**Salt-water fuel cell truck: product brief**

**Who and why**
- A self-assembly toy monster truck for children of 8 and over. It shows that salt water and metal make electricity.
- Importers and toy chains sell it under their own names and reopen the price every year. It is a cheap product, so each added piece or factory step must earn its place.
- Volume: 50,000 kits a year.

**What it must do**
- One motor drives all four wheels from one salt-water cell, 1.2 V under load.
- At least 50 mm/s on a level floor; it must also climb a 20° board, at any speed.
- A mock V8 whose eight pistons move as it drives; the child can set it flat or as a 90° vee.
- All four wheels stay down with one on a 20 mm stone. The child can also make the chassis rigid, to compare.
- Adjustable stance: 10 mm clear under the body at its lowest, 20 mm under the middle at its highest.
- 10 minutes' level driving per wetting; 3 hours per set of consumables, which the child replaces.

**Limits**
- 150 mm long, 110 mm wide, 100 mm high in any stance, loose leads not counted.
- 120 g ready to run.
- Survives a 30 N hand push from above.
- Indoors and on dry paths; salt water will be spilt on it.
- Toy standards EN 71 and ASTM F963.

**Building it**
- No glue or soldering by the child, and no tool beyond one small screwdriver.

**Our means**
- A usual toy maker's: toolroom, die casting, hard and soft plastics moulding, press work, turning, wire forming, die cutting, printing, circuit assembly and hand packing, in house or nearby.

# The design

**1. What the cell's small power allows**

At the 120 g limit the truck weighs 1.18 N. A 20° board, with 5% rolling resistance, needs 1.18 × (0.342 + 0.047) = 0.46 N. On a tyre of 22.5 mm radius that is 10.3 mN m at the wheels.

I choose a 6 × 12 mm coreless motor wound for 1.5 V. On 1.2 V I expect 8,400 rpm at 30 mA on the level, and 0.1 mN m at 90 mA. An iron-cored toy motor would use much of that current just to idle.

I assume 55% efficiency as far as the engine shaft and 78% beyond it, 43% in all. The slope then needs a reduction of at least 10.3 / (0.1 × 0.43) = 240. The speed target allows at most 396. I settle on 280:

- 8 to 40, 10 to 32 and 10 to 28 teeth, which make 44.8 at the engine shaft
- an idler at 1 to 1 down to the drive shaft
- 8 to 24 at each axle and 12 to 25 at each wheel

This gives 30 rpm, or 71 mm/s, and 0.1 × 280 × 0.43 = 12 mN m. A worm would save gears, but at about 25% overall efficiency the slope would need 0.15 mN m from the motor.

**2. Following the ground without springs**

A wheel carries only 0.29 N. A spring that gives 20 mm under that load has a rate of 0.015 N/mm, and joint friction would swamp it. Instead the chassis has a waist that twists about the drive shaft, so the shaft runs straight through without universal joints.

With a 72 mm track, a 20 mm stone asks for asin(20/72) = 16°. The stops stand at 20°, which is worth 24.6 mm. For a rigid chassis, a yoke slides 3.9 mm forward and its wings straddle the gearbox.

**3. Stance and final reduction in one arm**

Each wheel hangs on an arm that swings round its axle, by 90° at the rear and 67.5° at the front, with a pinion of 12 driving a gear of 25. At module 0.6 their centres are 11.1 mm apart, and that is the arm's length.

The alternative is a wheel straight on the axle, with a sliding axle box for height. The crown would then need 8 to 50 teeth. At module 0.5 that is 25 mm across, more than the whole 22 mm axle drum, and the drum sets the ground clearance.

A spring finger in the arm's outer half clicks into a notched collar every 22.5°. A dog on the inner half meets a lug at each end.

The upper lugs on the front axle case stand one click below level. With the engine flat, the pistons' undersides lie 18.2 mm above the axle and reach out over the front tyres, where these have a radius of 20.2 mm. With the arms level they would strike by 2 mm. One click lowers the tyres by 11.1 × sin 22.5° = 4.2 mm, so the pistons clear by about 2 mm, less the wheels' play. An interlock would cost more pieces.

**4. A slim gearbox as backbone**

The gearbox is 12.4 mm thick, which leaves 10.2 mm between its walls. Motor and shaft together are 16 mm long, so they can't lie lengthwise. The motor stands in a tower, and one crown gear turns the drive to the truck's length.

The casing parts across the truck. The rear shell, laid open side up, holds all the gearbox's gears while the front shell goes on.

A hand push on the tower is worst with the arms at their upper stops, when the wheels stand 34.8 mm ahead of the tower and 55.1 mm behind it:

- The rear sleeve's root carries 11.6 N × 48.9 mm = 0.57 N m. Its section, 8.2 outside and 5.7 inside, has a modulus of 41 mm³, so the stress is 14 MPa in ABS, which yields at about 40 MPa. The front sleeve's root, of the same section, carries 18.4 N × 28.6 mm = 0.53 N m.
- A front axle's tip takes about 28 N at 5.75 mm. On a 2 mm diameter that is 205 MPa; drawn C10C yields at some 300 to 350 MPa.

A push on the engine or the cell, right over a pair of wheels, puts 15 N on each instead of 9.2 N. The axle's tip then sees 205 × 15 / 9.2 = 334 MPa, which leaves no margin: before release the axles need thicker ends or a harder steel.

**5. An engine that folds without changing its stroke**

The banks hinge on the crank's own axis, so every rod keeps its geometry flat, raised or between. If they hinged at their feet, the rods would need different lengths. A 2.5 mm throw gives a 5 mm stroke, and two rods share each pin. The crank sits on the engine shaft and needs no drive of its own.

A flat bank rests on a side rail; a raised one meets the top beam. Rails and beam also carry the engine's overhang. The rails stand in their sockets at their full 3.6 mm.

**6. The cell is the switch**

The child has to take the cell out to wet it, so a separate switch would add cost for nothing. The cell slides into a cradle over the rear axle. Two sprung terminals click down behind a sill onto its tabs; this makes the contact and holds the cell.

From below it stacks air cathode, wet separator and magnesium sheet. Of the 28 × 22 mm cathode, 26 × 20 mm faces the magnesium, so 90 mA takes 17 mA/cm²; whether the cell holds 1.2 V at that is to be tested. The magnesium, 26 × 20 × 0.5 mm, weighs 0.46 g and holds about 1 Ah in theory. Three hours at 30 mA use 0.09 Ah, so corrosion will set its life, not charge. A window above the cover's latch lets hydrogen out.

Two 0.8 mm leads jam in narrow slits at both ends, so a pull doesn't reach the motor or the solder. Swapping the terminals reverses the truck. The cell is too weak to heat a lead, so there is no fuse.

**7. Making**

- **Shells, arms, wheels, engine, cradle and cell case:** injection-moulded ABS (for the clear pieces its clear grade, MABS), which pays for its moulds at this volume. Main walls are about 1.1 mm, with 0.6° of draft on most drawn faces. Crush ribs in the peg holes absorb moulding scatter.
- **18 gears:** moulded acetal, which runs dry on steel and on ABS. Gate stubs are sunk in wells or kept where nothing passes.
- **Shafts, axles and gear pins:** cold-headed C10C wire, nickel plated against salt. All but the gear pins are knurled where pieces press on.
- **Tyres:** moulded TPE, stretched over 20 lugs on each wheel.
- **Terminals:** stamped phosphor bronze, nickel plated.
- **Separator:** die-cut felt.
- **Bought:** motor, cathode, magnesium sheet and one 2 × 8 screw.

**8. Assembly and service**

1. The factory presses the fixed gears on their shafts, except the arm pinions, and solders the terminals to the motor's leads.
2. Pins, gears, motor and shafts go into the rear shell. The front shell closes it, the leads pass through the cap, and the cap goes on the tower.
3. The front axle case closes over its axle and the front sleeve.
4. Rear plates, crank, banks, front caps, rails, beam, front plate and fan disc go on from the front.
5. Each piston goes down its bore with its rod, which clips on the crank.
6. The terminals go into the connector, two domes clamp them there, and the connector closes the cradle's front. The waist lock goes on the sleeve. The rear case closes over its axle and the cradle's foot, and takes the one screw.
7. The inner arm halves go on, the arm pinions press on the axles' ends, and the outer halves snap on over the wheel gears. The tyres are pulled over the wheels, and these press on.
8. The cell is stacked, wetted and pushed home. Its cover unlatches with a fingernail to change the magnesium.

**9. Check against the brief**

| Target | Verdict |
|---|---|
| 150 × 110 × 100 mm | Met: 135 long with the arms at their upper stops, 99 wide, 88 high with arms down |
| 120 g | Estimated at 95 to 105 g; to be weighed |
| 1.2 V, 50 mm/s | 71 mm/s calculated; to be tested on the cell |
| 20° board | 12 mN m against 10.3, which leaves 0.35 mN m at the crank for the pistons' drag; this drag, efficiency and the cell at 90 mA to be tested |
| 20 mm stone | Met in geometry, 24.6 mm; free twisting under so little weight to be tested |
| Rigid setting | Twist falls from 20° to some 3 or 4° each way, the play of the lock's fits; whether that feels rigid is to be tested |
| 10 and 20 mm clearance | Met: at the lowest 11.5 mm under the rear drum and 15.7 mm under the front one, at the highest 22.6 mm under both |
| Moving V8, flat or 90° | Met: flat, with the front arms at their upper stops, the pistons clear the tyres by about 2 mm, less the wheels' play |
| 30 N push | With the push on the tower, sleeves and axles hold on paper; with it right over a pair of wheels the axles' tips reach their yield and must be changed; the engine's frame and the cradle under such a push, the gearbox walls round the sleeves, the arms, the wheels' stubs, and the front case's neck, shut by two pegs, to be tested |
| 10 minutes, 3 hours | To be tested |
| Salt water, EN 71, ASTM F963 | To be tested |
| One screwdriver, no glue | One screw and no glue; whether a child can press the arm pinions and the crank on their knurls by hand is to be tested |
| Cheap at 50,000 a year | Not costed |

Weak spots, which I accept:

- The front can't go as low as the rear: its arms stop one click below level, which leaves 11.5 + 11.1 × sin 22.5° = 15.7 mm under the front drum. In the lowest stance the truck stands slightly nose up.
- In the high stance the arms' ends hang to 12.7 mm beside the wheels.
- With the waist locked and only two wheels gripping, the drive pushes an arm with an estimated 24 mN m, against about 32 mN m in its click. This is to be tested.

design.py (build123d, millimetres) builds the pieces and their assembly, and ends with product, the parts list, where each made piece names the folder of its shop programs. Its other words: bodies: what moves as one, the first standing still; joins: how the copies of a body hold; joints: a tree, each at 0 in the pose drawn; holds_by: the pair that keeps a setting, or hand, or load; stops: copies that meet at the end of a range; loops: pins that close a linkage; couples: gears, screws, belts and cables; followers: pushed along until they touch; rolls: how it runs on the floor; cables: drawn only; order: each copy with the way it comes from, and how far; show: about six seconds of the product at work; comes_out: pulls right out; along: threaded on before the wire is fixed; pushed: stays until it is moved on; bends: pressed aside as the other moves; limbs: a latch, tab or flap that bends as part of its piece; yearly: how many are made in a year; spec: the ratings, loads, sizes and flows of such a product; turn: leaves its place by turning; drives: what moves each axis. Part 1 of 3:

FILE: design.py
"""Salt-water fuel cell monster truck: a moulded kit with one motor, four-wheel drive and a mock V8.

The truck's datum lies on the drive shaft, under the motor tower: x to the rear, -y to its left, z up.
"""

import functools
import math

from build123d import *


# Moulding
WALL = 1.1
DRAFT = 0.6
PLAY, SHAFT_PLAY, PIN_PLAY = 0.2, 0.15, 0.12  # on the diameter of a running fit: moulding in moulding; on a shaft; on a gear pin
GAP = 0.15  # between faces that slide
FINE_PRESS, PRESS = 0.03, 0.04  # on the diameter of a hub on a knurled shaft: ABS, acetal
SNUG, CRUSH, CRUSH_RIB_D = 0.02, 0.2, 0.5  # on the diameter of a push fit: its hole is tight by SNUG, its ribs by CRUSH, twice a moulding's scatter
WIDE_SNUG = 0.09  # the same for the hole of a cap or a lid
SLIP = 0.06  # on the diameter of a seat that two halves close over
LEAD = 0.3  # lead-in chamfer
PEG_D, PEG_L, PEG_BOSS_D = 2.0, 2.8, 3.8
GATE_STUB = 0.5  # the most that a gate leaves standing

# Gears as (module, teeth, shift)
PRESSURE_ANGLE = 20
BACKLASH = 0.1  # modules off each tooth
MOTOR_PINION, YELLOW_WHEEL = (0.3, 8, 0.5), (0.3, 40, -0.5)
YELLOW_PINION, RED_TEETH = (0.3, 10, 0.45), 32
RED_PINION, SPUR, IDLER = (0.4, 10, 0.3), (0.4, 28, -0.3), (0.4, 25, 0.3)
DRIVE_PINION, CROWN_TEETH = (0.5, 8, 0.3), 24
ARM_PINION, WHEEL_GEAR = (0.6, 12, 0.3), (0.6, 25, -0.3)
CROWN_FACE = (0.96, 1.14)  # where a crown's teeth begin and end, in pitch radii


def centres(a, b):
    return a[0] * (a[1] + b[1]) / 2


# Chassis
FRONT_X, REAR_X = -24.5, 44
ARM_L = centres(ARM_PINION, WHEEL_GEAR)
ARM_ANGLE, ARM_RANGE = 22.5, 90  # below level: the first click
TRACK = 72
TWIST = 20

# Tyre and wheel; heights are from the middle of the tread
TYRE_R, TYRE_W, BLOCKS = 22.5, 27, 20
TREAD = [(TYRE_R, 0), (21.3, 9), (18.6, TYRE_W / 2)]  # crown, shoulder, lip
LINING = [(19.55, 0), (19.4, 6.8), (19.1, 9), (17.2, TYRE_W / 2)]  # unstretched: 2% under the rim
GROOVE_W, GROOVE_FLOOR, SLIT_FROM = (0.6, 1.1), 21, 8.2
WINDOW, POCKET_W, POCKET_ENDS, POCKET_DEPTHS, TREAD_FLARE = (4.4, 3.8), 3.4, (3.2, 5.8, 8.4), (1.5, 0.6), 10
LIP_NOTCH = (1.2, 1)  # wide, deep
RIM_R, RIM_TOP, RIM_KNEE, CUP_R, CUP_FLOOR, CUP_WALL = 20, 7, -6.5, 14.5, -12, 1.2
CUP_RING_R, CUP_RING_H, LUG, LUG_R = 9, 0.8, (3.2, 2.6), 21
RIM_TAPER, HUB_D, HEX_AF, HEX_L = 0.15, 7.2, 4, 4

# Wheel arm; heights are from the truck's middle plane
ARM_ROOT_R, ARM_END_R = 7.6, 9.8
ARM_IN, ARM_SEAM, ARM_OUT, ARM_NOSE = 13.15, 17, 20.8, 22.1
ARM_PEGS = [(2.9, 6.1), (2.9, -6.1)]
SPIGOT_D, SPIGOT_END, PIVOT_BOSS_D, PIVOT_BOSS_END = 5.8, 14.9, 4.6, 22.5
ARM_GEAR_AT, ARM_FLANGE, ARM_GEAR_W, ARM_GEAR_END = SPIGOT_END + GAP, (8, 0.8), 3, 19.5
WHEEL_TEETH_AT = 16.25
JOURNAL_IN_D, JOURNAL_OUT_D, THRUST_D, STUB_CORE_D = 3.6, 5, 6.4, 1.8
STUB_AT = 22.3
FINGER_W, FINGER_T, FINGER_TIP = 3.6, 1.2, 10.4
PAWL_R, PAWL_TIP_W, PAWL_L = 5.85, 0.4, 1.4  # its flanks lie at 45 degrees and press on the notch's edges
HOOK_X, HOOK_W, HOOK_T, HOOK_BARB, HOOK_NOSE = 19.8, 4, 1.1, 0.35, 1.1
BLADE_T = 1.1  # the window over a pawl or a barb

# Axle cases; x runs from the axle toward the gearbox
DRUM_R, DRUM_FLAT, DRUM_SIDE = 11, 3.5, 9
COLLAR_R, COLLAR_END = 6.3, 13
NOTCHES, NOTCH_W, NOTCH_DEPTH, NOTCH_L = 16, (1.12, 0.8), 0.8, 2.8
STOP_W, STOP_R, DOG_W, DOG_R, DOG_L = 2.2, 8.6, 2.6, (6.6, 9.2), 2.6  # the case's lugs and the arm's dog
NECK_R, FRONT_NECK, REAR_NECK = 6.9, 18.2, 30.6
NECK_RINGS, NECK_RING_W, NECK_RING_H = (24, 28), 1.8, 0.6
RIB_AT, RIB_T, TUBE_D, TUBE_FROM = 8.6, 1.6, 5.2, 6.15
CASE_PEG_R, CASE_PEG_ANGLES, CROWN_ROOM = 8.9, (125, 235, 305), (15, 4.6)
NECK_PEG_AT, NECK_BOSS_L = (15.6, 6.1), 4.2  # above and below the front neck
SADDLE_X, SADDLE_LOW, SADDLE_TOP, SADDLE_W, SADDLE_ROOF = (1, 14), 3.8, 11.4, 7.5, 1.8
SCREW_AT, SCREW_BOSS_D, SCREW_BOSS_END, SCREW_SEAT = (16.5, -4.6), 6.4, 8.5, 2
SCREW_D, SCREW_L, SCREW_HEAD_D, SCREW_HEAD_H = 2, 8, 3.8, 1.66

# Shafts and the gears on them
SHAFT_D, AXLE_D, AXLE_L, PINION_SEAT_D = 2, 2.5, 45, 1.6
PIN_D, PIN_L, KNURL_L = 1, 8, 3
ENGINE_SHAFT_X = (-10.2, 3.8)
GEAR_HUB_D, GEAR_X, GEAR_W, GEAR_HUB_END = 3.7, -3.7, 1.6, 0.3
PINION_AT, PINION_L = 5.2, 3.2
CROWN_WEB, CROWN_HUB_D, CROWN_HUB_END = 1.2, 4.4, 6
GEAR_WELL_R, GEAR_WELL_D, YELLOW_WELL_R, YELLOW_WELL_D = 2.6, 1.8, 1.7, 1.3  # a well sinks the gate's stub below a gear's thrust face

# Gearbox and tower
BOX_W, BOX_HALF, BOX_LOW, BOX_TOP, BOX_CORNERS, BOX_EDGE = 25.2, 6.2, -9, 35.6, (5, 1.5), 0.8
BOX_PEGS = [(-9.9, 31), (9.9, 18.5), (-9.9, 6), (9.9, 6), (-9.9, -5.6), (9.9, -5.6)]
REAR_RIB_Y, FRONT_RIB_Y, FRONT_PAD_T, SLEEVE_FOOT = 3, 7.9, 1, 0.5  # brace the walls round the sleeves
TOWER_D, TOWER_STEP, TOWER_NECK_D, TOWER_END, TOWER_BORE = 13.4, 46.3, 12, 48.25, 10.2
TOWER_LID_T = 2
TOWER_ROOM = (38.5, 45.2)
CAP_D, CAP_TOP, CAP_EDGE = 14.2, 54, 1.2
WIRE_HOLE_D, WIRE_HOLE_L = 3.4, 5.8  # passes a terminal on its lead
MOTOR_D, MOTOR_L, MOTOR_SHAFT_D, MOTOR_SHAFT_L, MOTOR_NOSE = 6, 12, 0.8, 4, (2.2, 0.5)
MOTOR_Y, MOTOR_Z = -2.1, 36.2
MOTOR_PINION_L, MOTOR_COLLAR, MOTOR_GRIP = 2.4, (3.2, 0.9), 0.12  # the bore's three flats are tight by MOTOR_GRIP
YELLOW_X, YELLOW_Z, YELLOW_W, YELLOW_PINION_L = 1.3, 33, 1.0, 3.1
YELLOW_Y = MOTOR_Y + math.sqrt(centres(MOTOR_PINION, YELLOW_WHEEL) ** 2 - YELLOW_X**2)
YELLOW_PIN_Z, BLISTER_R = 28.7, 7.6
IDLER_Z = centres(SPUR, IDLER)
CRANK_Z = 2 * IDLER_Z
RED_Z = CRANK_Z + math.sqrt(centres(RED_PINION, SPUR) ** 2 - YELLOW_Y**2)
RED_X, RED_PINION_L, RED_HUB_D, RED_PIN_X = -3.8, 2, 3, -5.2
SLEEVE_D, SLEEVE_BORE, FRONT_SLEEVE, REAR_SLEEVE = 8.2, 5.7, 5.5, 12.3  # up to the lugs' ends
SLEEVE_TAIL = 5.5  # runs on past the rear lugs, so that the waist sags by a degree only
SLEEVE_LUG_R, SLEEVE_LUG_W, SLEEVE_LUG_L = 5.6, 3, 2

# Waist lock
LOCK_X, LOCK_T, LOCK_TRAVEL = 10.2, 3, 3.9
WING_Y, WING_H, WING_NOSE, WING_T, WING_FINS = 17.3, 7.6, 6.6, 2.2, 3
TONGUE_W, TONGUE_Z, TONGUE_T, TONGUE_L = 3.8, 5.6, 1.25, {1: 16.3, -1: 10.7}  # the upper tongue guides, the lower one clicks
CLICK_AT, CLICK_H, CLICK_W, CLICK_RAMP = 9.5, 0.5, 1.2, 35

# Engine; a bank is drawn with its bores along +y and the crank's axis at y = 0
ENGINE_X, STAGGER, BORE_PITCH = -25.55, 1.9, 8
BORES = [(i - 1.5) * BORE_PITCH for i in range(4)]
THROW, CRANK_ANGLE, V_LIFT = 2.5, 78, 45
CRANK_PIN_D, WEB_L, WEB_W, WEB_END_T = 3.2, 11, 5, 1.65
CRANK_JOURNAL_D, CRANK_TAIL_D, CRANK_NOSE_D, CRANK_NOSE_L = 3, 3.8, 2.2, 2.1
ROD_L, ROD_T, ROD_W, BIG_END_D, SMALL_END_D, CLIP_MOUTH = 11.5, 1.6, 2, 5.2, 3.6, 2.6
WRIST_D, WRIST_L, ROD_NOSE = 1.8, 2, 3.3
PISTON_D, PISTON_L, PISTON_SKIRT, PISTON_CORE_W, PISTON_DOME, CHEEK_W = 6, 11.8, 2.3, 3.4, 0.3, 4
BANK_L, BANK_FOOT, BANK_FLANGE, BANK_H, BANK_HEAD, HEAD_T, BARREL_R = 33.4, 10.3, 3, 7, 21.5, 3, 6.3
BORE_RING = (7.4, 0.4)
BANK_PEG_Z = 4.8
END_OUTLINE = [(6.2, 3.6), (BANK_FOOT, 7.1), (16, 7.1), (BANK_HEAD, 6.2)]
END_CAP_T, END_PLATE_T, EYE_D, PIVOT_D = 6.3, 1.6, 8.6, 6
DETENT_D, JAW_L, JAW_T, JAW_MOUTH, SHOE_W = 7.4, 9.5, (1.6, 2.4), 4.9, 4.4  # a jaw's thickness at its pad and at its root
PAD_LIFT, PAD_PRELOAD, PAD_TIP_W, PAD_RAMP = 0.4, 0.04, 0.3, 30
END_RECESS, END_RECESS_AT, END_RECESS_DEPTH, END_BEVEL, END_HOLE_AT = (5.2, 9), 16, 1.8, (2.2, 1.5), 8
RAIL_Y, RAIL_Z, RAIL_D, EAR_D = 14.5, 12.3, 3.6, 5.8
RAIL_SEATS = (3.1, 4.5)  # how far a rail enters the front plate and the gearbox
BEAM_W, BEAM_LOW, BEAM_TOP, BEAM_END = 8, 35.25, 38, -6.9
BEAM_PEG_D, BEAM_PEG_L, BEAM_PEG_Y = 1.6, 2.8, 2.2
BEAM_Z = (BEAM_LOW + BEAM_TOP) / 2
PLATE_X, PLATE_T, PLATE_HUB_D, SPOKE_W, PLATE_BOSS_L = -49.8, 4.2, 13, 6, 4.1
SPOKE_POCKET, SPOKE_POCKET_AT, SPOKE_SLOTS, SPOKE_BUTTON, SPOKE_STUD_Z = (6.6, 3.8), 10.7, 3, (4.2, 0.6), 11.2
FAN_D, FAN_T, FAN_HUB, FAN_SLOT, FAN_SLOT_R, FAN_HOLE_D = 12.6, 1.8, (4.8, 1.4), (3, 1), 3.9, 1.2

# Cradle and connector
CRADLE_X, CRADLE_PARTING, CRADLE_W, CRADLE_LOW = (25, 53), 32, 43, 28
CRADLE_EAVES, CRADLE_RIDGE, RIDGE_W, CRADLE_CORNER, CRADLE_WALL = 38.3, 40.3, 10, 1.8, 1.25
ROOF_NOTCH = [(32.6, 0.6), (34.5, 3.8), (43.5, 5.8), (45.5, 8.4), (53, 10)]
STUD_X, STUD_Z, STUD_D, STUD_Y, STUD_HOLE_D = (31.5, 50), 36.8, 5.6, (19, 25.6), 1.5
STUD_STEP, STUD_TIP_D = 23.4, 4.6
LEG_X, LEG_Y, BAR_Z = (30.8, 42), (10.3, 14.5), (11.45, 15.5)
LEG_RIBS, LEG_RIB_H = (17.6, 20.1, 22.6), 0.6
LEG_STUDS, LEG_STUD_Y = [(36, 13.6, 3.6), (40, 25.5, 2.6)], 17  # x, z, diameter
FOOT_END, FOOT_W, FOOT_T, STEM_W = 41, 9, 2, 3
FOOT_TOP = SADDLE_TOP - SADDLE_ROOF - GAP
FOOT_RIDGE_Y, FOOT_RIDGE_W = 3.2, 2.4
AIR_NOTCH = [(36, 8.8), (42.5, 9.2), (43.5, 11.8), (53, 12.2)]  # in the floor, under the cell's air slots
KEY_W, ROOF_RAIL_Y = 5, 17
CELL_STOP, SKIRT_RIBS = (10, 31), (15, 31.5, 35.5)  # the stop's width and top; the ribs' y and two z
FLANGE_T, SKIRT_L = 1.2, 2.4
PLUG_Y, PLUG_Z, PLUG_X, PLUG_D, PLUG_BORE, PLUG_SLIT = 11, 33, 13, 9.8, 7.4, (6.9, 1.4)
PLUG_WINDOW_AT, PLUG_WINDOW, FLANGE_RIM = (16, 2.4), (1.8, 1.1), 0.8
DOME_D, DOME_SHANK, DOME_NOSE_D, DOME_BRIM = 8.4, 2.4, 2.2, (0.6, 0.9)
DOME_RELIEF = 0.2  # under the brim, so that the nose seats first
DOME_H = 2.7  # swings past the gearbox's blister as the waist twists and sags
TERMINAL_X, TERMINAL_Z, TERMINAL_W, TERMINAL_T, TERMINAL_R = 17, 35, 3.6, 0.25, 0.8
TERMINAL_LEG, TERMINAL_WING, TERMINAL_ARM = 4.3, (0.7, 1.4, 1.2), 9.9  # wing: out, long, from the leg's end
TERMINAL_VEE, TERMINAL_DIP, TERMINAL_TIP = 45, 1.85, 1.6
TERMINAL_FREE = 4.5  # degrees that the arm is bent further down than drawn: 1.3 of travel and 0.6 N on the tab
SOLDER_X, SOLDER_HOLE_D, SOLDER_ROOM = 19.5, 0.6, (2.2, 1.1)  # the lead's hole, and the way for its bead of solder

# Cell, from below
CELL_X, CELL_W, CELL_LOW, CELL_SEAM, CELL_TOP, CELL_CORNER = (27.4, 59.5), 39.7, 29.55, 33.9, 36.65, 1.5
CELL_PINS, CELL_PIN_L = [(51, -17.4), (51, 17.4)], 1.8
TOE_Y, TOE_Z, TOE_L, LEDGE_END = (15.5, 18.4), (31.4, 32.6), 1.9, 32.4
LATCH_W, LATCH_SLIT, LATCH_ROOT, LATCH_Z, LATCH_BARB, LATCH_WINDOW = 5, 1.1, 41, 31.2, 0.5, 1.8
CELL_RIM, LATCH_X = CELL_SEAM - GAP, CELL_X[1] - 1.7  # the base's top, and the face that the latch hooks under
CELL_RIBS, AIR_SLOT = (-12.4, -8.4, -4.2, 0, 4.2, 8.4, 12.4), (16, 1.6)
SHEET_X, SHEET_W, ANODE_MARGIN = (34.5, 56.5), 28, 1
EAR_X, EAR_Y = {-1: (37, 42), 1: (43, 48)}, 15.2  # the anode's ears, staggered so that it can't go in turned over
CATHODE_Z, CATHODE_T, SEPARATOR_T, SEPARATOR_SQUEEZE, ANODE_T = 31.6, 0.6, 1, 0.2, 0.5
ANODE_Z = CATHODE_Z + CATHODE_T + SEPARATOR_T - SEPARATOR_SQUEEZE
TAB_X, TAB_Y, JOGGLE_L, COVER_X = 29.6, (7.6, 13), 1.4, 32.8
SILL_H, SILL_RAMP = 0.4, (1.6, 1.1)  # above the tabs; its ramp's length and rise
FIN_TOP, FIN_NOSE_Z, DECK_TIP_Z, DECK_DIP_Z, DECK_Y = 43, 41.4, 42.2, 40.8, 19.2
LEAD_D, LEAD_GRIP = 0.8, 0.7  # a lead, and the room that it gets where it is gripped

X, Y, Z = Vector(1, 0, 0), Vector(0, 1, 0), Vector(0, 0, 1)
SLOPE = math.tan(math.radians(DRAFT))
DATUM_Z = TYRE_R + ARM_L * math.sin(math.radians(ARM_ANGLE))  # above the floor
CUT = Mode.SUBTRACT


# Features that many pieces share


def polar(r, degrees):
    return r * math.cos(math.radians(degrees)), r * math.sin(math.radians(degrees))


def across(x, way=1):
    """A plane square to the truck's length, with z upward in it."""
    return Plane((x, 0, 0), x_dir=(0, way, 0), z_dir=(way, 0, 0))


def turned(profile, at=(0, 0, 0), way=Z, mode=Mode.ADD):
    """Revolves a profile of (radius, height) about `way` through `at`."""
    on = Plane(at, z_dir=way)
    with BuildSketch(Plane(on.origin, x_dir=on.x_dir, z_dir=-on.y_dir)) as section:
        Polygon(*profile, align=None)
    revolve(section.sketch, Axis(on.origin, on.z_dir), mode=mode)


def post(at, way, d, length, draft=0, lead=0, mode=Mode.ADD):
    """A round boss, peg or hole that narrows by its draft and may end in a chamfer."""
    tip = d / 2 - length * math.tan(math.radians(draft))
    end = [(tip, length - lead), (tip - lead, length)] if lead else [(tip, length)]
    turned([(0, 0), (d / 2, 0), *end, (0, length)], at, way, mode)


def socket(at, way, d, depth, lead=LEAD / 2):
    """A hole with a chamfered mouth."""
    turned([(0, 0), (d / 2 + lead, 0), (d / 2, lead), (d / 2, depth), (0, depth)], at, way, CUT)


def gear_bore(start, end, d, lead=LEAD):
    """A hole along z, chamfered at both ends."""
    turned([(0, start), (d / 2 + lead, start), (d / 2, start + lead), (d / 2, end - lead), (d / 2 + lead, end), (0, end)], mode=CUT)


def crush_ribs(at, way, d, length, count):
    """Ribs along a hole that flatten on a peg of diameter d, so that it grips whatever the scatter."""
    mouth = Plane(at, z_dir=way)
    for k in range(count):
        foot = mouth.from_local_coords((*polar((d - CRUSH + CRUSH_RIB_D) / 2, 360 * (k + 0.5) / count), length))
        post(foot, -way, CRUSH_RIB_D, length - LEAD / 2, lead=LEAD / 2)


def peg_hole(at, way, depth, d=PEG_D):
    """Ribbed for a peg's length; what lies deeper only cores out the boss."""
    seat = min(depth, PEG_L + 0.1)
    socket(at, way, d - SNUG, seat)
    crush_ribs(at, way, d, seat, 4)
    if depth > seat + WALL / 2:
        post(Vector(at) + way * seat, way, d - 2 * CRUSH, depth - seat, 3, mode=CUT)


def rail_socket(at, way, depth):
    """Takes a rail at its full diameter, down to the floor."""
    r, seat = (RAIL_D - SNUG) / 2, depth - PEG_L + LEAD
    mouth = r + seat * SLOPE * 2
    turned([(0, 0), (mouth + LEAD, 0), (mouth, LEAD), (r, seat), (r, depth), (0, depth)], at, way, CUT)
    crush_ribs(Vector(at) + way * LEAD / 2, way, RAIL_D, depth - LEAD / 2, 6)


def block(xs, ys, zs, mode=Mode.ADD):
    """A rectangular pad or pocket between the given faces."""
    with Locations([(min(xs), min(ys), min(zs))]):
        Box(*(abs(b - a) for a, b in (xs, ys, zs)), align=Align.MIN, mode=mode)


def prism(on, corners, length, draft=0, mode=Mode.ADD):
    """Extrudes a polygon from a plane."""
    with BuildSketch(on) as outline:
        Polygon(*corners, align=None)
    extrude(outline.sketch, length, taper=draft, mode=mode)


def oblong(us, vs):
    return [(us[0], vs[0]), (us[1], vs[0]), (us[1], vs[1]), (us[0], vs[1])]


def both(half):
    return -half, half


def about(middle, width):
    return middle - width / 2, middle + width / 2


def mirrored(half):
    """A whole outline from the half that lies above its first axis."""
    return [(u, -v) for u, v in half] + half[::-1]


# Gears


def tip_radius(gear):
    m, z, shift = gear
    return m * (z / 2 + shift + (0.9 if z < 12 else 1))


def half_tooth(gear, r):
    """Half the angle, in radians, that a tooth fills at radius r."""
    m, z, shift = gear
    a = math.radians(PRESSURE_ANGLE)
    b = math.acos(min(m * z / 2 * math.cos(a) / r, 1))
    return (math.pi / 2 + 2 * shift * math.tan(a) - BACKLASH) / z + math.tan(a) - a - math.tan(b) + b


def teeth(gear, start, width):
    """A spur gear's body with involute teeth about z; one tooth points along +x."""
    m, z, shift = gear
    root, tip = m * (z / 2 + shift - 1.25), tip_radius(gear)
    base = m * z / 2 * math.cos(math.radians(PRESSURE_ANGLE))
    low = base if base > root + 0.15 * m else root

    def flank(k, side, r):
        return Vector(*polar(r, 360 * k / z + side * math.degrees(half_tooth(gear, r))), start)

    edges = []
    for k in range(z):
        for side in (-1, 1):
            edges.append(Edge.make_three_point_arc(*(flank(k, side, r) for r in (low, (low + tip) / 2, tip))))
            if low > root:
                edges.append(Edge.make_line(flank(k, side, root), flank(k, side, low)))
        edges += [Edge.make_line(flank(k, -1, tip), flank(k, 1, tip)), Edge.make_line(flank(k, 1, root), flank(k + 1, -1, root))]
    extrude(Face(Wire(edges)), width, dir=Z)


def crown_depths(pinion):
    """How far the tips and the roots of a crown lie from its pinion's axis."""
    m, z, shift = pinion
    return m * (z / 2 + shift - 0.8), tip_radius(pinion) + 0.25 * m


def crown_teeth(pinion, count, axis_z):
    """Face teeth that point up at a pinion whose axis lies at axis_z; a gap lies on +x."""
    m, z, _ = pinion
    tip, root = crown_depths(pinion)
    with BuildPart() as tooth:
        for k in CROWN_FACE:
            r = k * m * z / 2
            lean = math.tan(math.acos(math.cos(math.radians(PRESSURE_ANGLE)) / k))
            gaps = [max(r * half_tooth(pinion, r) + (r - d) * lean, 0.2 * m) for d in (root, tip)]
            foot, top = ((math.pi * k - 1.5 * BACKLASH) * m / 2 - gap for gap in gaps)
            with BuildSketch(across(k * m * count / 2)):
                Polygon((-foot, axis_z - root), (foot, axis_z - root), (top, axis_z - tip), (-top, axis_z - tip), align=None)
        loft(ruled=True)
    with PolarLocations(0, count, 180 / count):
        add(tooth.part)


def crown_radius(pinion, count):
    return CROWN_FACE[1] * pinion[0] * count / 2 + 0.05


@functools.cache
def make_motor_pinion():
    """Three flats in its bore flatten on the smooth shaft, so that it grips whatever the scatter and the hub isn't split."""
    top, bore = MOTOR_PINION_L + MOTOR_COLLAR[1], MOTOR_SHAFT_D - PRESS / 2
    with BuildPart() as pinion:
        teeth(MOTOR_PINION, 0, MOTOR_PINION_L)
        post((0, 0, MOTOR_PINION_L), Z, *MOTOR_COLLAR)
        with BuildSketch():
            Circle(bore / 2)
            RegularPolygon((MOTOR_SHAFT_D - MOTOR_GRIP) / 2, 3, major_radius=False, mode=Mode.INTERSECT)
        extrude(amount=top, mode=CUT)
        turned([(0, 0), (bore / 2 + LEAD, 0), (0, bore / 2 + LEAD)], (0, 0, top), -Z, CUT)  # lead-in
    return pinion.part


@functools.cache
def make_yellow_gear():
    with BuildPart() as gear:
        teeth(YELLOW_WHEEL, 0, YELLOW_W)
        teeth(YELLOW_PINION, -YELLOW_PINION_L, YELLOW_PINION_L)
        post((0, 0, YELLOW_W), Z, RED_HUB_D, 2 * GAP)  # thrust collar
        post((YELLOW_WELL_R, 0, YELLOW_W + 2 * GAP), -Z, YELLOW_WELL_D, GATE_STUB, DRAFT, mode=CUT)  # the gate's well
        gear_bore(-YELLOW_PINION_L, YELLOW_W + 2 * GAP, PIN_D + PIN_PLAY, LEAD / 2)
    return gear.part


@functools.cache
def make_red_gear():
    axis_z = YELLOW_X - RED_X
    with BuildPart() as gear:
        teeth(RED_PINION, 0, RED_PINION_L)
        post((0, 0, RED_PINION_L), Z, 2 * crown_radius(YELLOW_PINION, RED_TEETH), axis_z - crown_depths(YELLOW_PINION)[1] - RED_PINION_L)
        crown_teeth(YELLOW_PINION, RED_TEETH, axis_z)
        post((0, 0, RED_PINION_L), Z, RED_HUB_D, GEAR_HUB_END - RED_X - RED_PINION_L)
        gear_bore(0, GEAR_HUB_END - RED_X, PIN_D + PIN_PLAY, LEAD / 2)
    return gear.part


def hub_gear(gear, hub_d, bore):
    with BuildPart() as wheel:
        teeth(gear, 0, GEAR_W)
        post((0, 0, GEAR_W), Z, hub_d, GEAR_HUB_END - GEAR_X - GEAR_W)
        post((GEAR_WELL_R, 0, 0), Z, GEAR_WELL_D, GATE_STUB, DRAFT, mode=CUT)  # the gate's well
        gear_bore(0, GEAR_HUB_END - GEAR_X, bore)
    return wheel.part


@functools.cache
def make_spur_gear():
    return hub_gear(SPUR, GEAR_HUB_D, SHAFT_D - PRESS)


@functools.cache
def make_idler_gear():
    return hub_gear(IDLER, GEAR_HUB_D + PLAY, PEG_D + SHAFT_PLAY)


@functools.cache
def make_drive_pinion():
    with BuildPart() as pinion:
        teeth(DRIVE_PINION, 0, PINION_L)
        gear_bore(0, PINION_L, PINION_SEAT_D - PRESS)
    return pinion.part


@functools.cache
def make_crown_gear():
    """The drive shaft's axis lies at z = 0."""
    root = crown_depths(DRIVE_PINION)[1]
    with BuildPart() as crown:
        post((0, 0, -root), -Z, 2 * crown_radius(DRIVE_PINION, CROWN_TEETH), CROWN_WEB)
        crown_teeth(DRIVE_PINION, CROWN_TEETH, 0)
        post((0, 0, -root), -Z, CROWN_HUB_D, CROWN_HUB_END - root)
        gear_bore(-CROWN_HUB_END, -root, AXLE_D - PRESS)
    return crown.part


@functools.cache
def make_arm_pinion():
    """Its flange keeps the arm on the case's spigot."""
    length = ARM_GEAR_END - ARM_GEAR_AT
    with BuildPart() as pinion:
        post((0, 0, 0), Z, *ARM_FLANGE)
        teeth(ARM_PINION, ARM_FLANGE[1], length - ARM_FLANGE[1] - PLAY)
        post((0, 0, length), -Z, CROWN_HUB_D, PLAY)
        gear_bore(0, length, SHAFT_D - PRESS)
    return pinion.part


@functools.cache
def make_wheel_gear():
    back = WHEEL_TEETH_AT
    face = back + ARM_GEAR_W
    with BuildPart() as gear:
        teeth(WHEEL_GEAR, back, ARM_GEAR_W)
        post((0, 0, face), -Z, 2 * (tip_radius(WHEEL_GEAR) - 2.25 * WHEEL_GEAR[0] - WALL), ARM_GEAR_W / 2, mode=CUT)
        turned([(0, ARM_IN + GAP), (JOURNAL_IN_D / 2, ARM_IN + GAP), (JOURNAL_IN_D / 2, ARM_IN + WALL + GAP), (THRUST_D / 2, ARM_IN + WALL + GAP),
                (THRUST_D / 2, back), (0, back)])
        post((0, 0, back), Z, THRUST_D, ARM_GEAR_END - back, DRAFT)
        post((0, 0, ARM_GEAR_END), Z, JOURNAL_OUT_D, STUB_AT - ARM_GEAR_END)
        with BuildSketch(Plane.XY.offset(STUB_AT)):
            RegularPolygon(HEX_AF / 2, 6, major_radius=False)
        extrude(amount=HEX_L - GAP, taper=DRAFT)
        chamfer(gear.edges().group_by(Axis.Z)[-1], LEAD / 2)
        post((0, 0, STUB_AT + HEX_L), -Z, STUB_CORE_D, STUB_AT + HEX_L - ARM_IN, DRAFT, mode=CUT)
    return gear.part


# Steel shafts, knurled where a gear is pressed on. An end gear stops on a shoulder; a middle gear passes clear over
# the thinner end's knurl, and is pressed to depth in a fixture at the factory


def shaft(d, length, seat_d=None, seat_l=0):
    """A seat at each end takes a gear whose inner face lies seat_l from that end, and whose chamfer stops on the shoulder's cone."""
    r, end = d / 2, (seat_d or d) / 2
    half = [(0, 0), (0.8 * end, 0), (end, 0.2 * end)]
    if seat_d:
        half += [(end, seat_l - LEAD), (r, seat_l - LEAD + r - end)]
    with BuildPart() as bar:
        turned(half + [(x, length - z) for x, z in half[::-1]])
    return bar.part


DRIVE_SHAFT_X = (FRONT_X + PINION_AT, REAR_X - PINION_AT)


def make_gear_pin():
    return shaft(PIN_D, PIN_L)


def make_engine_shaft():
    return shaft(SHAFT_D, ENGINE_SHAFT_X[1] - ENGINE_SHAFT_X[0])


def make_drive_shaft():
    return shaft(SHAFT_D, DRIVE_SHAFT_X[1] - DRIVE_SHAFT_X[0], PINION_SEAT_D, PINION_L)


def make_axle():
    return shaft(AXLE_D, AXLE_L, SHAFT_D, AXLE_L / 2 - ARM_GEAR_AT)


# Bought: a 6 x 12 coreless motor, with its face on z = 0, and the one screw, a pan-head tapping screw 2 x 8


def make_motor_can():
    with BuildPart() as can:
        post((0, 0, 0), -Z, MOTOR_D, MOTOR_L)
        fillet(can.edges().group_by(Axis.Z)[-1], 0.4)
        post((0, 0, 0), Z, *MOTOR_NOSE)
        post((0, 0, -MOTOR_L), Z, MOTOR_D - 1, 0.4, mode=CUT)  # the brush cap lies inside the rim
        post((0, 0, MOTOR_NOSE[1]), -Z, MOTOR_SHAFT_D + 0.06, MOTOR_L - 2.4, mode=CUT)
    return can.part


def make_motor_shaft():
    with BuildPart() as spindle:
        post((0, 0, 3 - MOTOR_L), Z, MOTOR_SHAFT_D, MOTOR_SHAFT_L + MOTOR_L - 3, lead=0.1)
    return spindle.part


def make_screw():
    r, head = SCREW_D / 2, SCREW_HEAD_D / 2
    with BuildPart() as screw:
        turned([(0, -SCREW_L), (0.2, -SCREW_L), (r, 1.6 - SCREW_L), (r, 0), (head, 0), (head, 0.96), (1.3, SCREW_HEAD_H), (0, SCREW_HEAD_H)])
        with Locations((0, 0, SCREW_HEAD_H)), PolarLocations(0, 2, 0, 180):
            Box(2, 0.5, 1.6, mode=CUT)  # cross recess
    return screw.part


# Gearbox: two shells that meet on x = 0; side is -1 for the front one, 1 for the rear one


def box_outline(side, inset):
    with BuildSketch(across(0, side)) as outline:
        Polygon(*oblong(both(BOX_W / 2 - inset), (BOX_LOW + inset, BOX_TOP - inset)), align=None)
        fillet(outline.vertices().group_by(Axis.Y)[0], BOX_CORNERS[0] - inset)
        fillet(outline.vertices().group_by(Axis.Y)[-1], BOX_CORNERS[1] - inset)
    return outline.sketch


def blister(inset):
    """The bulge round the yellow gear, on the far side of the rear shell."""
    low, top = YELLOW_Z - 2 * PLAY - WALL + inset, YELLOW_Z + YELLOW_W + 2 * PLAY + WALL - inset
    with BuildPart() as bulge:
        post((YELLOW_X, YELLOW_Y, low), Z, 2 * (BLISTER_R - inset), top - low)
        split(bisect_by=across(BOX_HALF - WALL - 0.5 * bool(inset)))
    return bulge.part


@functools.cache
def gearbox_skin(side):
    with BuildPart() as skin:
        extrude(box_outline(side, 0), BOX_HALF, taper=DRAFT)
        fillet(skin.faces().sort_by(Axis((0, 0, 0), side * X))[-1].edges(), BOX_EDGE)
        neck = TOWER_END + 0.25 * side  # the rear neck runs into the lid, the front one lies under it
        turned([(0, BOX_TOP - 0.5), (TOWER_D / 2, BOX_TOP - 0.4), (TOWER_D / 2, TOWER_STEP), (TOWER_NECK_D / 2, TOWER_STEP + 0.05), (TOWER_NECK_D / 2, neck), (0, neck + 0.2)])
        split(bisect_by=across(0, side))
        if side > 0:
            add(blister(0))
    return skin.part


def lug_windows(side):
    """Openings behind the sleeve's lugs, through which the core forms their backs."""
    length = BOX_HALF + (REAR_SLEEVE if side > 0 else FRONT_SLEEVE) - SLEEVE_LUG_L
    with BuildPart() as windows:
        for way in (-1, 1):
            prism(across(0, side), oblong(sorted((way * SLEEVE_BORE / 2, way * (SLEEVE_LUG_R + 0.3))), both(SLEEVE_LUG_W / 2 + 0.3)), length, DRAFT)
        post((side * BOX_HALF, 0, 0), side * X, SLEEVE_D, length, DRAFT, mode=CUT)
        post((0, 0, 0), side * X, SLEEVE_D, BOX_HALF, mode=CUT)
    return windows.part


def rear_bracing():
    """The waist's sleeve runs on inside, where two ribs tie it to the floor and to a cross rib."""
    wall, face = BOX_HALF - WALL, GEAR_HUB_END + GAP
    with BuildPart() as bracing:
        post((wall, 0, 0), -X, SLEEVE_D - 0.1, wall - GEAR_X - GEAR_W - 2 * PLAY, DRAFT)
        for y in both(REAR_RIB_Y):
            prism(across(wall, -1), oblong(about(y, WALL), (BOX_LOW + WALL / 2, IDLER_Z)), wall - face - PLAY, DRAFT)
        prism(across(wall, -1), oblong(both((BOX_W - WALL) / 2), about(IDLER_Z, WALL)), wall - face - PLAY, DRAFT)
        turned([(0, 0), (SLEEVE_D / 2 + SLEEVE_FOOT, 0), (SLEEVE_D / 2 - 0.1, SLEEVE_FOOT + 0.1), (0, SLEEVE_FOOT + 0.1)], (BOX_HALF, 0, 0), X)
    return bracing.part.solids()


def front_bracing():
    """The gears lie close behind this wall: it is thickened round the sleeve, between two ribs that run from peg to peg beside them."""
    wall, low, top = WALL - BOX_HALF, BOX_PEGS[-1][1], BOX_PEGS[1][1]
    with BuildPart() as bracing:
        prism(across(wall), oblong(both(FRONT_RIB_Y), (BOX_LOW + WALL / 2, IDLER_Z)), FRONT_PAD_T, DRAFT)
        for y in both(FRONT_RIB_Y):
            prism(across(wall), oblong(about(y, WALL), (low, top)), -wall - PLAY, DRAFT)
    return bracing.part.solids()


def gearbox_shell(side):
    """What both shells have: the room, the motor's seat, peg bosses, and the sleeve that an axle case closes round."""
    depth, (sleeve, tail) = BOX_HALF - WALL, (REAR_SLEEVE, SLEEVE_TAIL) if side > 0 else (FRONT_SLEEVE, 0)
    with BuildPart() as lugs:
        post((side * (BOX_HALF + sleeve), 0, 0), -side * X, 2 * SLEEVE_LUG_R, SLEEVE_LUG_L)
        block(both(BOX_HALF + sleeve), both(SLEEVE_LUG_R), both(SLEEVE_LUG_W / 2), Mode.INTERSECT)
    with BuildPart() as shell:
        add(gearbox_skin(side))
        extrude(box_outline(side, WALL), depth, taper=DRAFT, mode=CUT)
        low, top = TOWER_ROOM
        turned([(0, low - 0.2), (TOWER_BORE / 2, low), (TOWER_BORE / 2, top - 0.2), (0, top)], mode=CUT)
        post((0, MOTOR_Y, MOTOR_Z), Z, MOTOR_D + SLIP, MOTOR_L + 0.6, mode=CUT)
        for start, end in (MOTOR_Z, low - LEAD), (top, MOTOR_Z + MOTOR_L):  # crush ribs keep the can from turning
            post((side * (MOTOR_D - CRUSH + CRUSH_RIB_D) / 2, MOTOR_Y, start), Z, CRUSH_RIB_D, end - start)
        post((0, MOTOR_Y, YELLOW_Z), Z, MOTOR_COLLAR[0] + 2 * GATE_STUB + PLAY, MOTOR_L, mode=CUT)  # clears the gate on the pinion's collar
        for y, z in BOX_PEGS:
            post((side * depth, y, z), -side * X, PEG_BOSS_D, depth, DRAFT)
        post((side * BOX_HALF, 0, 0), side * X, SLEEVE_D, sleeve + tail, DRAFT)
        add(lugs.part)
        add(rear_bracing() if side > 0 else front_bracing())
        post((-side * PEG_L, 0, 0), side * X, SLEEVE_BORE + 0.2, PEG_L + BOX_HALF + sleeve + tail, DRAFT, mode=CUT)
        add(lug_windows(side), mode=CUT)
    return shell.part


@functools.cache
def make_gearbox_front():
    wall, face = WALL - BOX_HALF, GEAR_X - PLAY
    with BuildPart() as shell:
        add(gearbox_shell(-1))
        for y, z in BOX_PEGS:
            post((0, y, z), X, PEG_D, PEG_L, lead=LEAD)
        for y, z in (0, CRANK_Z), (0, IDLER_Z), (YELLOW_Y, RED_Z):
            post((wall, y, z), X, CROWN_HUB_D, face - wall)
        socket((face, YELLOW_Y, RED_Z), -X, PIN_D, face - RED_PIN_X, LEAD)
        block((0, YELLOW_X - PIN_D / 2), (YELLOW_Y - PIN_D / 2 + 0.05, YELLOW_Y + PIN_D / 2 - 0.05), (BOX_TOP - WALL, YELLOW_PIN_Z + PIN_L))  # shuts the pin's slot
        pivot_end = ENGINE_X - STAGGER / 2 + BANK_L / 2
        post((-BOX_HALF, 0, CRANK_Z), -X, PIVOT_D, -BOX_HALF - pivot_end, DRAFT, LEAD / 2)
        post((pivot_end, 0, CRANK_Z), X, CRANK_TAIL_D + PLAY + 0.05, -BOX_HALF - pivot_end, DRAFT, mode=CUT)
        socket((face, 0, CRANK_Z), -X, SHAFT_D + SHAFT_PLAY, BOX_HALF, LEAD)
        for y in both(RAIL_Y):
            post((0, y, RAIL_Z), -X, EAR_D, BOX_HALF, DRAFT)
            rail_socket((-BOX_HALF, y, RAIL_Z), X, RAIL_SEATS[1])
        block((BEAM_END, -TOWER_BORE / 2), both(BEAM_W / 2), (BEAM_LOW + 0.05, BEAM_TOP))
        for y in both(BEAM_PEG_Y):
            peg_hole((BEAM_END, y, BEAM_Z), X, BEAM_PEG_L + 0.2, BEAM_PEG_D)
    return shell.part


def tower_lid():
    """Lies on the motor and takes the cap; the two leads jam side by side in its slot, which keeps a pull off the motor."""
    r, top = TOWER_NECK_D / 2, TOWER_END + TOWER_LID_T
    with BuildPart() as lid:
        turned([(0, TOWER_END), (r, TOWER_END + 0.15), (r, top - LEAD), (r - LEAD, top), (0, top + 0.15)])
        post((0, MOTOR_Y, TOWER_END), Z, 2 * LEAD_GRIP, 2 * TOWER_LID_T, mode=CUT)
        prism(Plane.XY.offset(TOWER_END), [(x, y + MOTOR_Y) for x, y in mirrored([(-r, WIRE_HOLE_D / 2), (-LEAD_D, LEAD_GRIP + 0.02), (0, LEAD_GRIP)])], 2 * TOWER_LID_T, mode=CUT)
    return lid.part


@functools.cache
def make_gearbox_rear():
    """Lying open side up, it carries the motor and every gear until the front shell is pressed on."""
    wall, face = BOX_HALF - WALL, GEAR_HUB_END + GAP
    shelf = YELLOW_Z - YELLOW_PINION_L - GAP
    with BuildPart() as shell:
        add(gearbox_shell(1))
        add(blister(WALL), mode=CUT)
        add(tower_lid())
        post((0, MOTOR_D / 2, TOWER_END - WALL - 0.05), X, 2 * WALL, PEG_L, DRAFT, mode=CUT)  # cores out the neck beside the motor
        for y, z in BOX_PEGS:
            peg_hole((0, y, z), X, wall)
        post((wall, 0, CRANK_Z), -X, CROWN_HUB_D, wall - face, DRAFT)
        socket((face, 0, CRANK_Z), X, SHAFT_D + SHAFT_PLAY, ENGINE_SHAFT_X[1] + PLAY - face, LEAD)
        post((wall, 0, IDLER_Z), -X, RED_HUB_D + PLAY, wall - face, DRAFT)
        post((face, 0, IDLER_Z), -X, PEG_D, face - GEAR_X, DRAFT, LEAD)  # the idler's stud
        bracket = oblong((-YELLOW_Y - 1.8, -YELLOW_Y + 1.8), (RED_Z - 1.8, shelf + (wall - face) * SLOPE))
        prism(across(wall, -1), bracket, wall - face, DRAFT)  # carries the red gear's pin and the yellow one's foot
        socket((face, YELLOW_Y, RED_Z), X, PIN_D, RED_PIN_X + PIN_L + 0.1 - face, LEAD)
        post((YELLOW_X, YELLOW_Y, YELLOW_PIN_Z), Z, PIN_D, PIN_L + 0.05, mode=CUT)
        block((0, YELLOW_X), (YELLOW_Y - PIN_D / 2, YELLOW_Y + PIN_D / 2), (YELLOW_PIN_Z, YELLOW_PIN_Z + PIN_L + 0.05), CUT)
    return shell.part


@functools.cache
def make_tower_cap():
    height, seat = CAP_TOP - TOWER_STEP - 0.1, TOWER_END + TOWER_LID_T - TOWER_STEP - 0.2
    bore = (TOWER_NECK_D - WIDE_SNUG) / 2
    with BuildPart() as cap:
        post((0, 0, 0), Z, CAP_D, height, DRAFT)
        fillet(cap.edges().group_by(Axis.Z)[-1], CAP_EDGE)
        turned([(0, 0), (bore + LEAD / 2, 0), (bore, TOWER_END - TOWER_STEP), (bore, seat), (bore - 0.2, height - WALL - 0.6), (bore - 0.8, height - WALL), (0, height - WALL)], mode=CUT)
        crush_ribs((0, 0, TOWER_END - TOWER_STEP - LEAD), Z, TOWER_NECK_D, TOWER_LID_T + 2 * LEAD, 8)
        with BuildSketch(Plane.XY.offset(height)):
            SlotOverall(WIRE_HOLE_L, WIRE_HOLE_D, rotation=90)
        extrude(amount=-WALL, mode=CUT)
    return cap.part


# Axle cases: halves that meet on y = 0, with the axle along y and the neck along +x

SIDEWAYS = Plane((0, 0, 0), x_dir=(1, 0, 0), z_dir=(0, 1, 0))  # its second axis points down


def drum(inset):
    with BuildSketch() as section:
        with BuildLine():
            rim = Line((DRUM_R - inset, 0), (DRUM_R - inset - 0.1, DRUM_FLAT))
            shoulder = TangentArc(rim @ 1, (COLLAR_R - 0.5, DRUM_SIDE - inset), tangent=rim % 1)
            Polyline(shoulder @ 1, (0, DRUM_SIDE - inset), (0, 0), rim @ 0)
        make_face()
    return section.sketch


@functools.cache
def case_skin(rear):
    neck = REAR_NECK if rear else FRONT_NECK
    with BuildPart() as skin:
        revolve(drum(0), Axis.Y)
        notched = COLLAR_END - NOTCH_L
        turned([(0, 0), (COLLAR_R + 0.3, 0), (COLLAR_R, notched), (COLLAR_R, COLLAR_END), (0, COLLAR_END)], way=Y)
        post((0, COLLAR_END, 0), Y, SPIGOT_D, SPIGOT_END - COLLAR_END, lead=LEAD / 2)
        turned([(0, RIB_AT - 3), (NECK_R, RIB_AT - 3), (NECK_R, neck - 0.05), (0, neck + 0.1)], way=X)
        if rear:
            prism(SIDEWAYS, oblong(SADDLE_X, (-SADDLE_TOP, -SADDLE_LOW)), SADDLE_W, DRAFT)
            post((SCREW_AT[0], 0, SCREW_AT[1]), Y, SCREW_BOSS_D, SCREW_BOSS_END, DRAFT, LEAD)
            for x in NECK_RINGS:
                ring = mirrored([(NECK_R - 0.2, NECK_RING_W / 2), (NECK_R + NECK_RING_H, NECK_RING_W / 2 - LEAD)])
                turned(ring, (x, 0, 0), X)
        else:
            for at in neck_pegs():
                post(at, Y, PEG_BOSS_D + 0.1, NECK_BOSS_L, DRAFT, LEAD)
        split(bisect_by=SIDEWAYS)
    return skin.part


def case_pegs():
    return [(x, 0, z) for x, z in (polar(CASE_PEG_R, a) for a in CASE_PEG_ANGLES)]


def neck_pegs():
    """Keep the front neck shut on its sleeve, as the screw does at the rear."""
    return [(NECK_PEG_AT[0], 0, z) for z in both(NECK_PEG_AT[1])]


def click(x, base):
    """The waist lock's click, or its dimple, from the height `base` up to its tip, as (x, z) under the waist."""
    tip = CLICK_H - TONGUE_Z
    half = GAP + (tip - base) / math.tan(math.radians(CLICK_RAMP))
    return [(x - half, base), (x + half, base), (x + GAP, tip), (x - GAP, tip)]


def case_room(rear):
    """The hollow of a half."""
    gearbox = (REAR_X if rear else -FRONT_X) - BOX_HALF
    end = gearbox - (REAR_SLEEVE if rear else FRONT_SLEEVE)  # of the sleeve's lugs
    bore, hollow = SLEEVE_D + (PLAY if rear else SLIP), NECK_R - WALL
    hollow_end = end - SLEEVE_TAIL if rear else end + PLAY
    reach = SLEEVE_LUG_R + PLAY
    corner = math.asin(SLEEVE_LUG_W / 2 / SLEEVE_LUG_R)
    swing = SLEEVE_LUG_R * math.sin(corner + math.radians(TWIST * rear)) + SLIP / 2
    with BuildPart() as lug_pocket:
        post((end - PLAY, 0, 0), X, 2 * reach - 0.1, SLEEVE_LUG_L + PLAY + 0.08)
        block((0, REAR_NECK), both(reach), both(swing), Mode.INTERSECT)
    with BuildPart() as room:
        revolve(drum(WALL + 0.1), Axis.Y)
        turned([(0, 0), (COLLAR_R - 1.8, 0), (COLLAR_R - 2, COLLAR_END - WALL), (0, COLLAR_END - WALL)], way=Y)
        post((0, COLLAR_END, 0), -Y, TUBE_D, COLLAR_END - TUBE_FROM, 2 * DRAFT, mode=CUT)
        turned([(0, RIB_AT + 0.1), (NECK_R - 0.2, RIB_AT - 0.15), (NECK_R - 0.2, DRUM_R), (0, DRUM_R)], way=X, mode=CUT)  # the drive shaft's bearing wall
        turned([(0, RIB_AT + RIB_T - 0.2), (hollow, RIB_AT + RIB_T), (hollow, hollow_end - 0.2), (0, hollow_end)], way=X)
        post((gearbox + LEAD, 0, 0), -X, bore, gearbox - hollow_end + 2 * LEAD, DRAFT)
        add(lug_pocket.part)
        for at in case_pegs():
            post(Vector(at) + Y * DRUM_SIDE, -Y, PEG_BOSS_D + 0.1, DRUM_SIDE, DRAFT, mode=CUT)
        if rear:
            prism(SIDEWAYS, oblong((SADDLE_X[0] + WALL, SADDLE_X[1] - WALL), (SADDLE_ROOF - SADDLE_TOP, -SADDLE_LOW - WALL)), SADDLE_W - WALL, DRAFT)
            for way, start in (1, SADDLE_X[1] - WALL), (-1, SCREW_AT[0]):  # floors for the lock's tongues
                prism(Plane.XZ.offset(-NECK_R), oblong((start, hollow_end + LEAD), sorted((way * (TONGUE_Z - WALL - 0.1), way * NECK_R))), NECK_R, DRAFT, CUT)
            post((SCREW_AT[0], NECK_R, SCREW_AT[1]), -Y, SCREW_BOSS_D - 0.2, NECK_R, DRAFT, mode=CUT)
    return room.part

@functools.cache
def case_half(rear):
    """The half on +y, with the toothed collar and the two lugs that end the arm's swing."""
    with BuildPart() as notch:
        top, floor = NOTCH_W
        prism(SIDEWAYS.offset(COLLAR_END - NOTCH_L), mirrored([(COLLAR_R - NOTCH_DEPTH, floor / 2), (COLLAR_R + 0.1, top / 2 + 0.03)]), NOTCH_L)
    with BuildPart() as half:
        add(case_skin(rear))
        upper, lower = 180 + ARM_ANGLE * (not rear), 180 + ARM_RANGE  # the front arms stop a click below level, so that their tyres clear the flat engine's pistons
        for angle, way in (upper, -1), (lower, 1):
            on = Plane((0, DRUM_FLAT + 2, 0), x_dir=(polar(1, angle)[0], 0, polar(1, angle)[1]), z_dir=Y)
            sides = sorted((-way * (DOG_W / 2 - 0.06), -way * (DOG_W / 2 + STOP_W)))
            prism(on, oblong((COLLAR_R - 1.6, STOP_R), sides), COLLAR_END - DRUM_FLAT - 2, DRAFT)
        steps = [360 * k / NOTCHES for k in range(NOTCHES)]
        clear = [a for a in steps if not (upper - 40 < a < upper or lower < a < lower + 40)]
        add([notch.part.rotate(Axis.Y, -a) for a in clear], mode=CUT)
        add(case_room(rear), mode=CUT)
        bearing = (AXLE_D + SHAFT_PLAY) / 2
        turned([(0, 0), (bearing + 0.25, 0), (bearing, SPIGOT_END - PEG_L), (bearing, SPIGOT_END), (0, SPIGOT_END)], way=Y, mode=CUT)
        post((RIB_AT - 1, 0, 0), X, SHAFT_D + SHAFT_PLAY, RIB_T + 2, mode=CUT)
        if rear:
            block((REAR_X - FOOT_END - PLAY / 2, REAR_X - CRADLE_PARTING + PLAY / 2), both((STEM_W + PLAY) / 2), (FOOT_TOP - LEAD, SADDLE_TOP), CUT)
            yoke = REAR_X - LOCK_X - LOCK_T
            for way, length in TONGUE_L.items():
                block((yoke - length - PLAY, REAR_NECK + 1), both((TONGUE_W + GAP) / 2), (way * (TONGUE_Z - 0.1), way * DRUM_R), CUT)
            for shift in 0, LOCK_TRAVEL:  # two dimples for the lock's click
                prism(Plane.XZ, click(yoke - CLICK_AT + shift, -TONGUE_Z), -(TONGUE_W + GAP) / 2, mode=CUT)
    return half.part


def axle_case(rear, side):
    """The half on +y has the pegs and the crown gear, and at the rear the screw's head."""
    screw = Vector(SCREW_AT[0], 0, SCREW_AT[1])
    with BuildPart() as case:
        add(case_half(rear) if side > 0 else mirror(case_half(rear), Plane.XZ, mode=Mode.PRIVATE))
        if side > 0:
            post((0, 0, 0), Y, *CROWN_ROOM, DRAFT, mode=CUT)  # the bosses stand 0.6 clear of the crown's rim
        for at in case_pegs() + ([] if rear else neck_pegs()):
            if side > 0:
                post(at, -Y, PEG_D, PEG_L, lead=LEAD)
            else:
                peg_hole(at, -Y, PEG_L + 0.1)
        if rear and side > 0:
            post(screw + Y * SCREW_BOSS_END, -Y, SCREW_HEAD_D + 0.4, SCREW_BOSS_END - SCREW_SEAT, DRAFT, mode=CUT)
            post(screw, Y, SCREW_D + PLAY, SCREW_SEAT, mode=CUT)
        elif rear:
            socket(screw, -Y, 0.8 * SCREW_D, SCREW_BOSS_END - WALL)
    return case.part


def make_front_case_right():
    return axle_case(False, 1)


def make_front_case_left():
    return axle_case(False, -1)


def make_rear_case_left():
    return axle_case(True, 1)


def make_rear_case_right():
    return axle_case(True, -1)


@functools.cache
def make_waist_lock():
    """A yoke on the gearbox's sleeve. Its tongues turn it with the rear case; pushed forward, its wings straddle the gearbox."""
    back, jaw = LOCK_X + LOCK_T, BOX_W / 2 + GAP
    with BuildPart() as lock:
        post((LOCK_X, 0, 0), X, 2 * (NECK_R + LEAD), LOCK_T)
        block((LOCK_X, LOCK_X + WING_T), both(WING_Y), both(WING_H / 2))
        for way in (-1, 1):
            prism(across(LOCK_X, -1), oblong(sorted((way * jaw, way * (jaw + WALL + 0.1))), both(WING_H / 2)), LOCK_X - WING_NOSE, DRAFT)
            for k in range(WING_FINS):
                z = (WING_H - WALL - 0.1) * (k / (WING_FINS - 1) - 0.5)
                prism(across(LOCK_X, -1), oblong(sorted((way * jaw, way * WING_Y)), (z - WALL / 2 - 0.05, z + WALL / 2 + 0.05)), LOCK_X - WING_NOSE, DRAFT)
            prism(across(back), oblong(both(TONGUE_W / 2), sorted((way * TONGUE_Z, way * (TONGUE_Z + TONGUE_T)))), TONGUE_L[way], DRAFT)
        prism(Plane.XZ.offset(-CLICK_W / 2), click(back + CLICK_AT, -TONGUE_Z - GAP), CLICK_W)
        socket((LOCK_X, 0, 0), X, SLEEVE_D + PLAY, LOCK_T, SLEEVE_FOOT)
        block((LOCK_X, back), both(SLEEVE_LUG_R + GAP), both(SLEEVE_LUG_W / 2 + GAP), CUT)  # passes the sleeve's lugs
        block((LOCK_X, back), both(CLICK_W / 2 + 0.1), (-TONGUE_Z, 0), CUT)  # lets the steel reach the click
    return lock.part


# Wheel arm: the pivot at the origin, the wheel's axis on +x, z outward


def arm_outline(on, inset):
    lean = 90 + math.degrees(math.asin((ARM_END_R - ARM_ROOT_R) / ARM_L))
    root, end = (polar(r - inset, lean) for r in (ARM_ROOT_R, ARM_END_R))
    with BuildSketch(on) as outline:
        with BuildLine():
            small = ThreePointArc(root, (inset - ARM_ROOT_R, 0), (root[0], -root[1]))
            large = ThreePointArc((ARM_L + end[0], -end[1]), (ARM_L + ARM_END_R - inset, 0), (ARM_L + end[0], end[1]))
            Line(small @ 1, large @ 0)
            Line(large @ 1, small @ 0)
        make_face()
    return outline.sketch


def arm_seam(side):
    return Plane((0, 0, ARM_SEAM), x_dir=X, z_dir=side * Z)


@functools.cache
def arm_skin(side):
    """side is -1 for the inner half, 1 for the outer one."""
    with BuildPart() as skin:
        extrude(arm_outline(arm_seam(side), 0), ARM_OUT - ARM_SEAM if side > 0 else ARM_SEAM - ARM_IN, taper=DRAFT)
        fillet(skin.faces().sort_by(Axis((0, 0, 0), side * Z))[-1].edges(), 0.6)
    return skin.part


@functools.cache
def make_arm_inner():
    depth = ARM_SEAM - ARM_IN - WALL
    with BuildPart() as half:
        add(arm_skin(-1))
        extrude(arm_outline(arm_seam(-1), WALL), depth, mode=CUT)
        for x, y in ARM_PEGS:
            post((x, y, ARM_SEAM), -Z, PEG_BOSS_D + 0.2, depth)
            peg_hole((x, y, ARM_SEAM), -Z, depth)
        post((0, 0, ARM_IN + WALL), Z, ARM_FLANGE[0] + PLAY, SPIGOT_END - ARM_IN - WALL)
        socket((0, 0, ARM_IN), Z, SPIGOT_D + PLAY, SPIGOT_END - ARM_IN)
        socket((ARM_L, 0, ARM_IN + WALL), -Z, JOURNAL_IN_D + PLAY, WALL)
        prism(arm_seam(-1), oblong((-DRUM_R, 0.4 - PAWL_R), both(FINGER_W / 2 + PLAY)), ARM_SEAM - ARM_IN, -DRAFT, CUT)  # room for the finger
        for start, down in (HOOK_X - 0.1, ARM_SEAM - ARM_IN), (HOOK_X - 2 * HOOK_BARB, depth):  # a notch for the hook, which catches behind the floor
            prism(arm_seam(-1), oblong((start, ARM_L + DRUM_R), both(HOOK_W / 2 + GAP)), down, DRAFT, CUT)
        prism(arm_seam(-1).offset(ARM_SEAM - ARM_IN), oblong(DOG_R, both(DOG_W / 2)), DOG_L, DRAFT)  # meets the case's lugs
    return half.part


FINGER_X = about(FINGER_T / 2 + 0.05 - ARM_ROOT_R, FINGER_T)
HOOK_Z = ARM_IN - 0.05  # the barb's face


def arm_windows():
    """Let the mould reach the pawl and the hook's barb; the wheel hides them."""
    pawl = oblong((FINGER_X[0] + FINGER_T - 0.07, FINGER_X[0] + FINGER_T + BLADE_T), both(PAWL_TIP_W / 2 + 0.7))
    barb = oblong((HOOK_X - BLADE_T, HOOK_X + 0.04), both(HOOK_W / 2))
    with BuildPart() as windows:
        for outline, z in (pawl, FINGER_TIP + PAWL_L), (barb, HOOK_Z):
            prism(Plane.XY.offset(z), outline, ARM_NOSE - z, -DRAFT)
    return windows.part.solids()
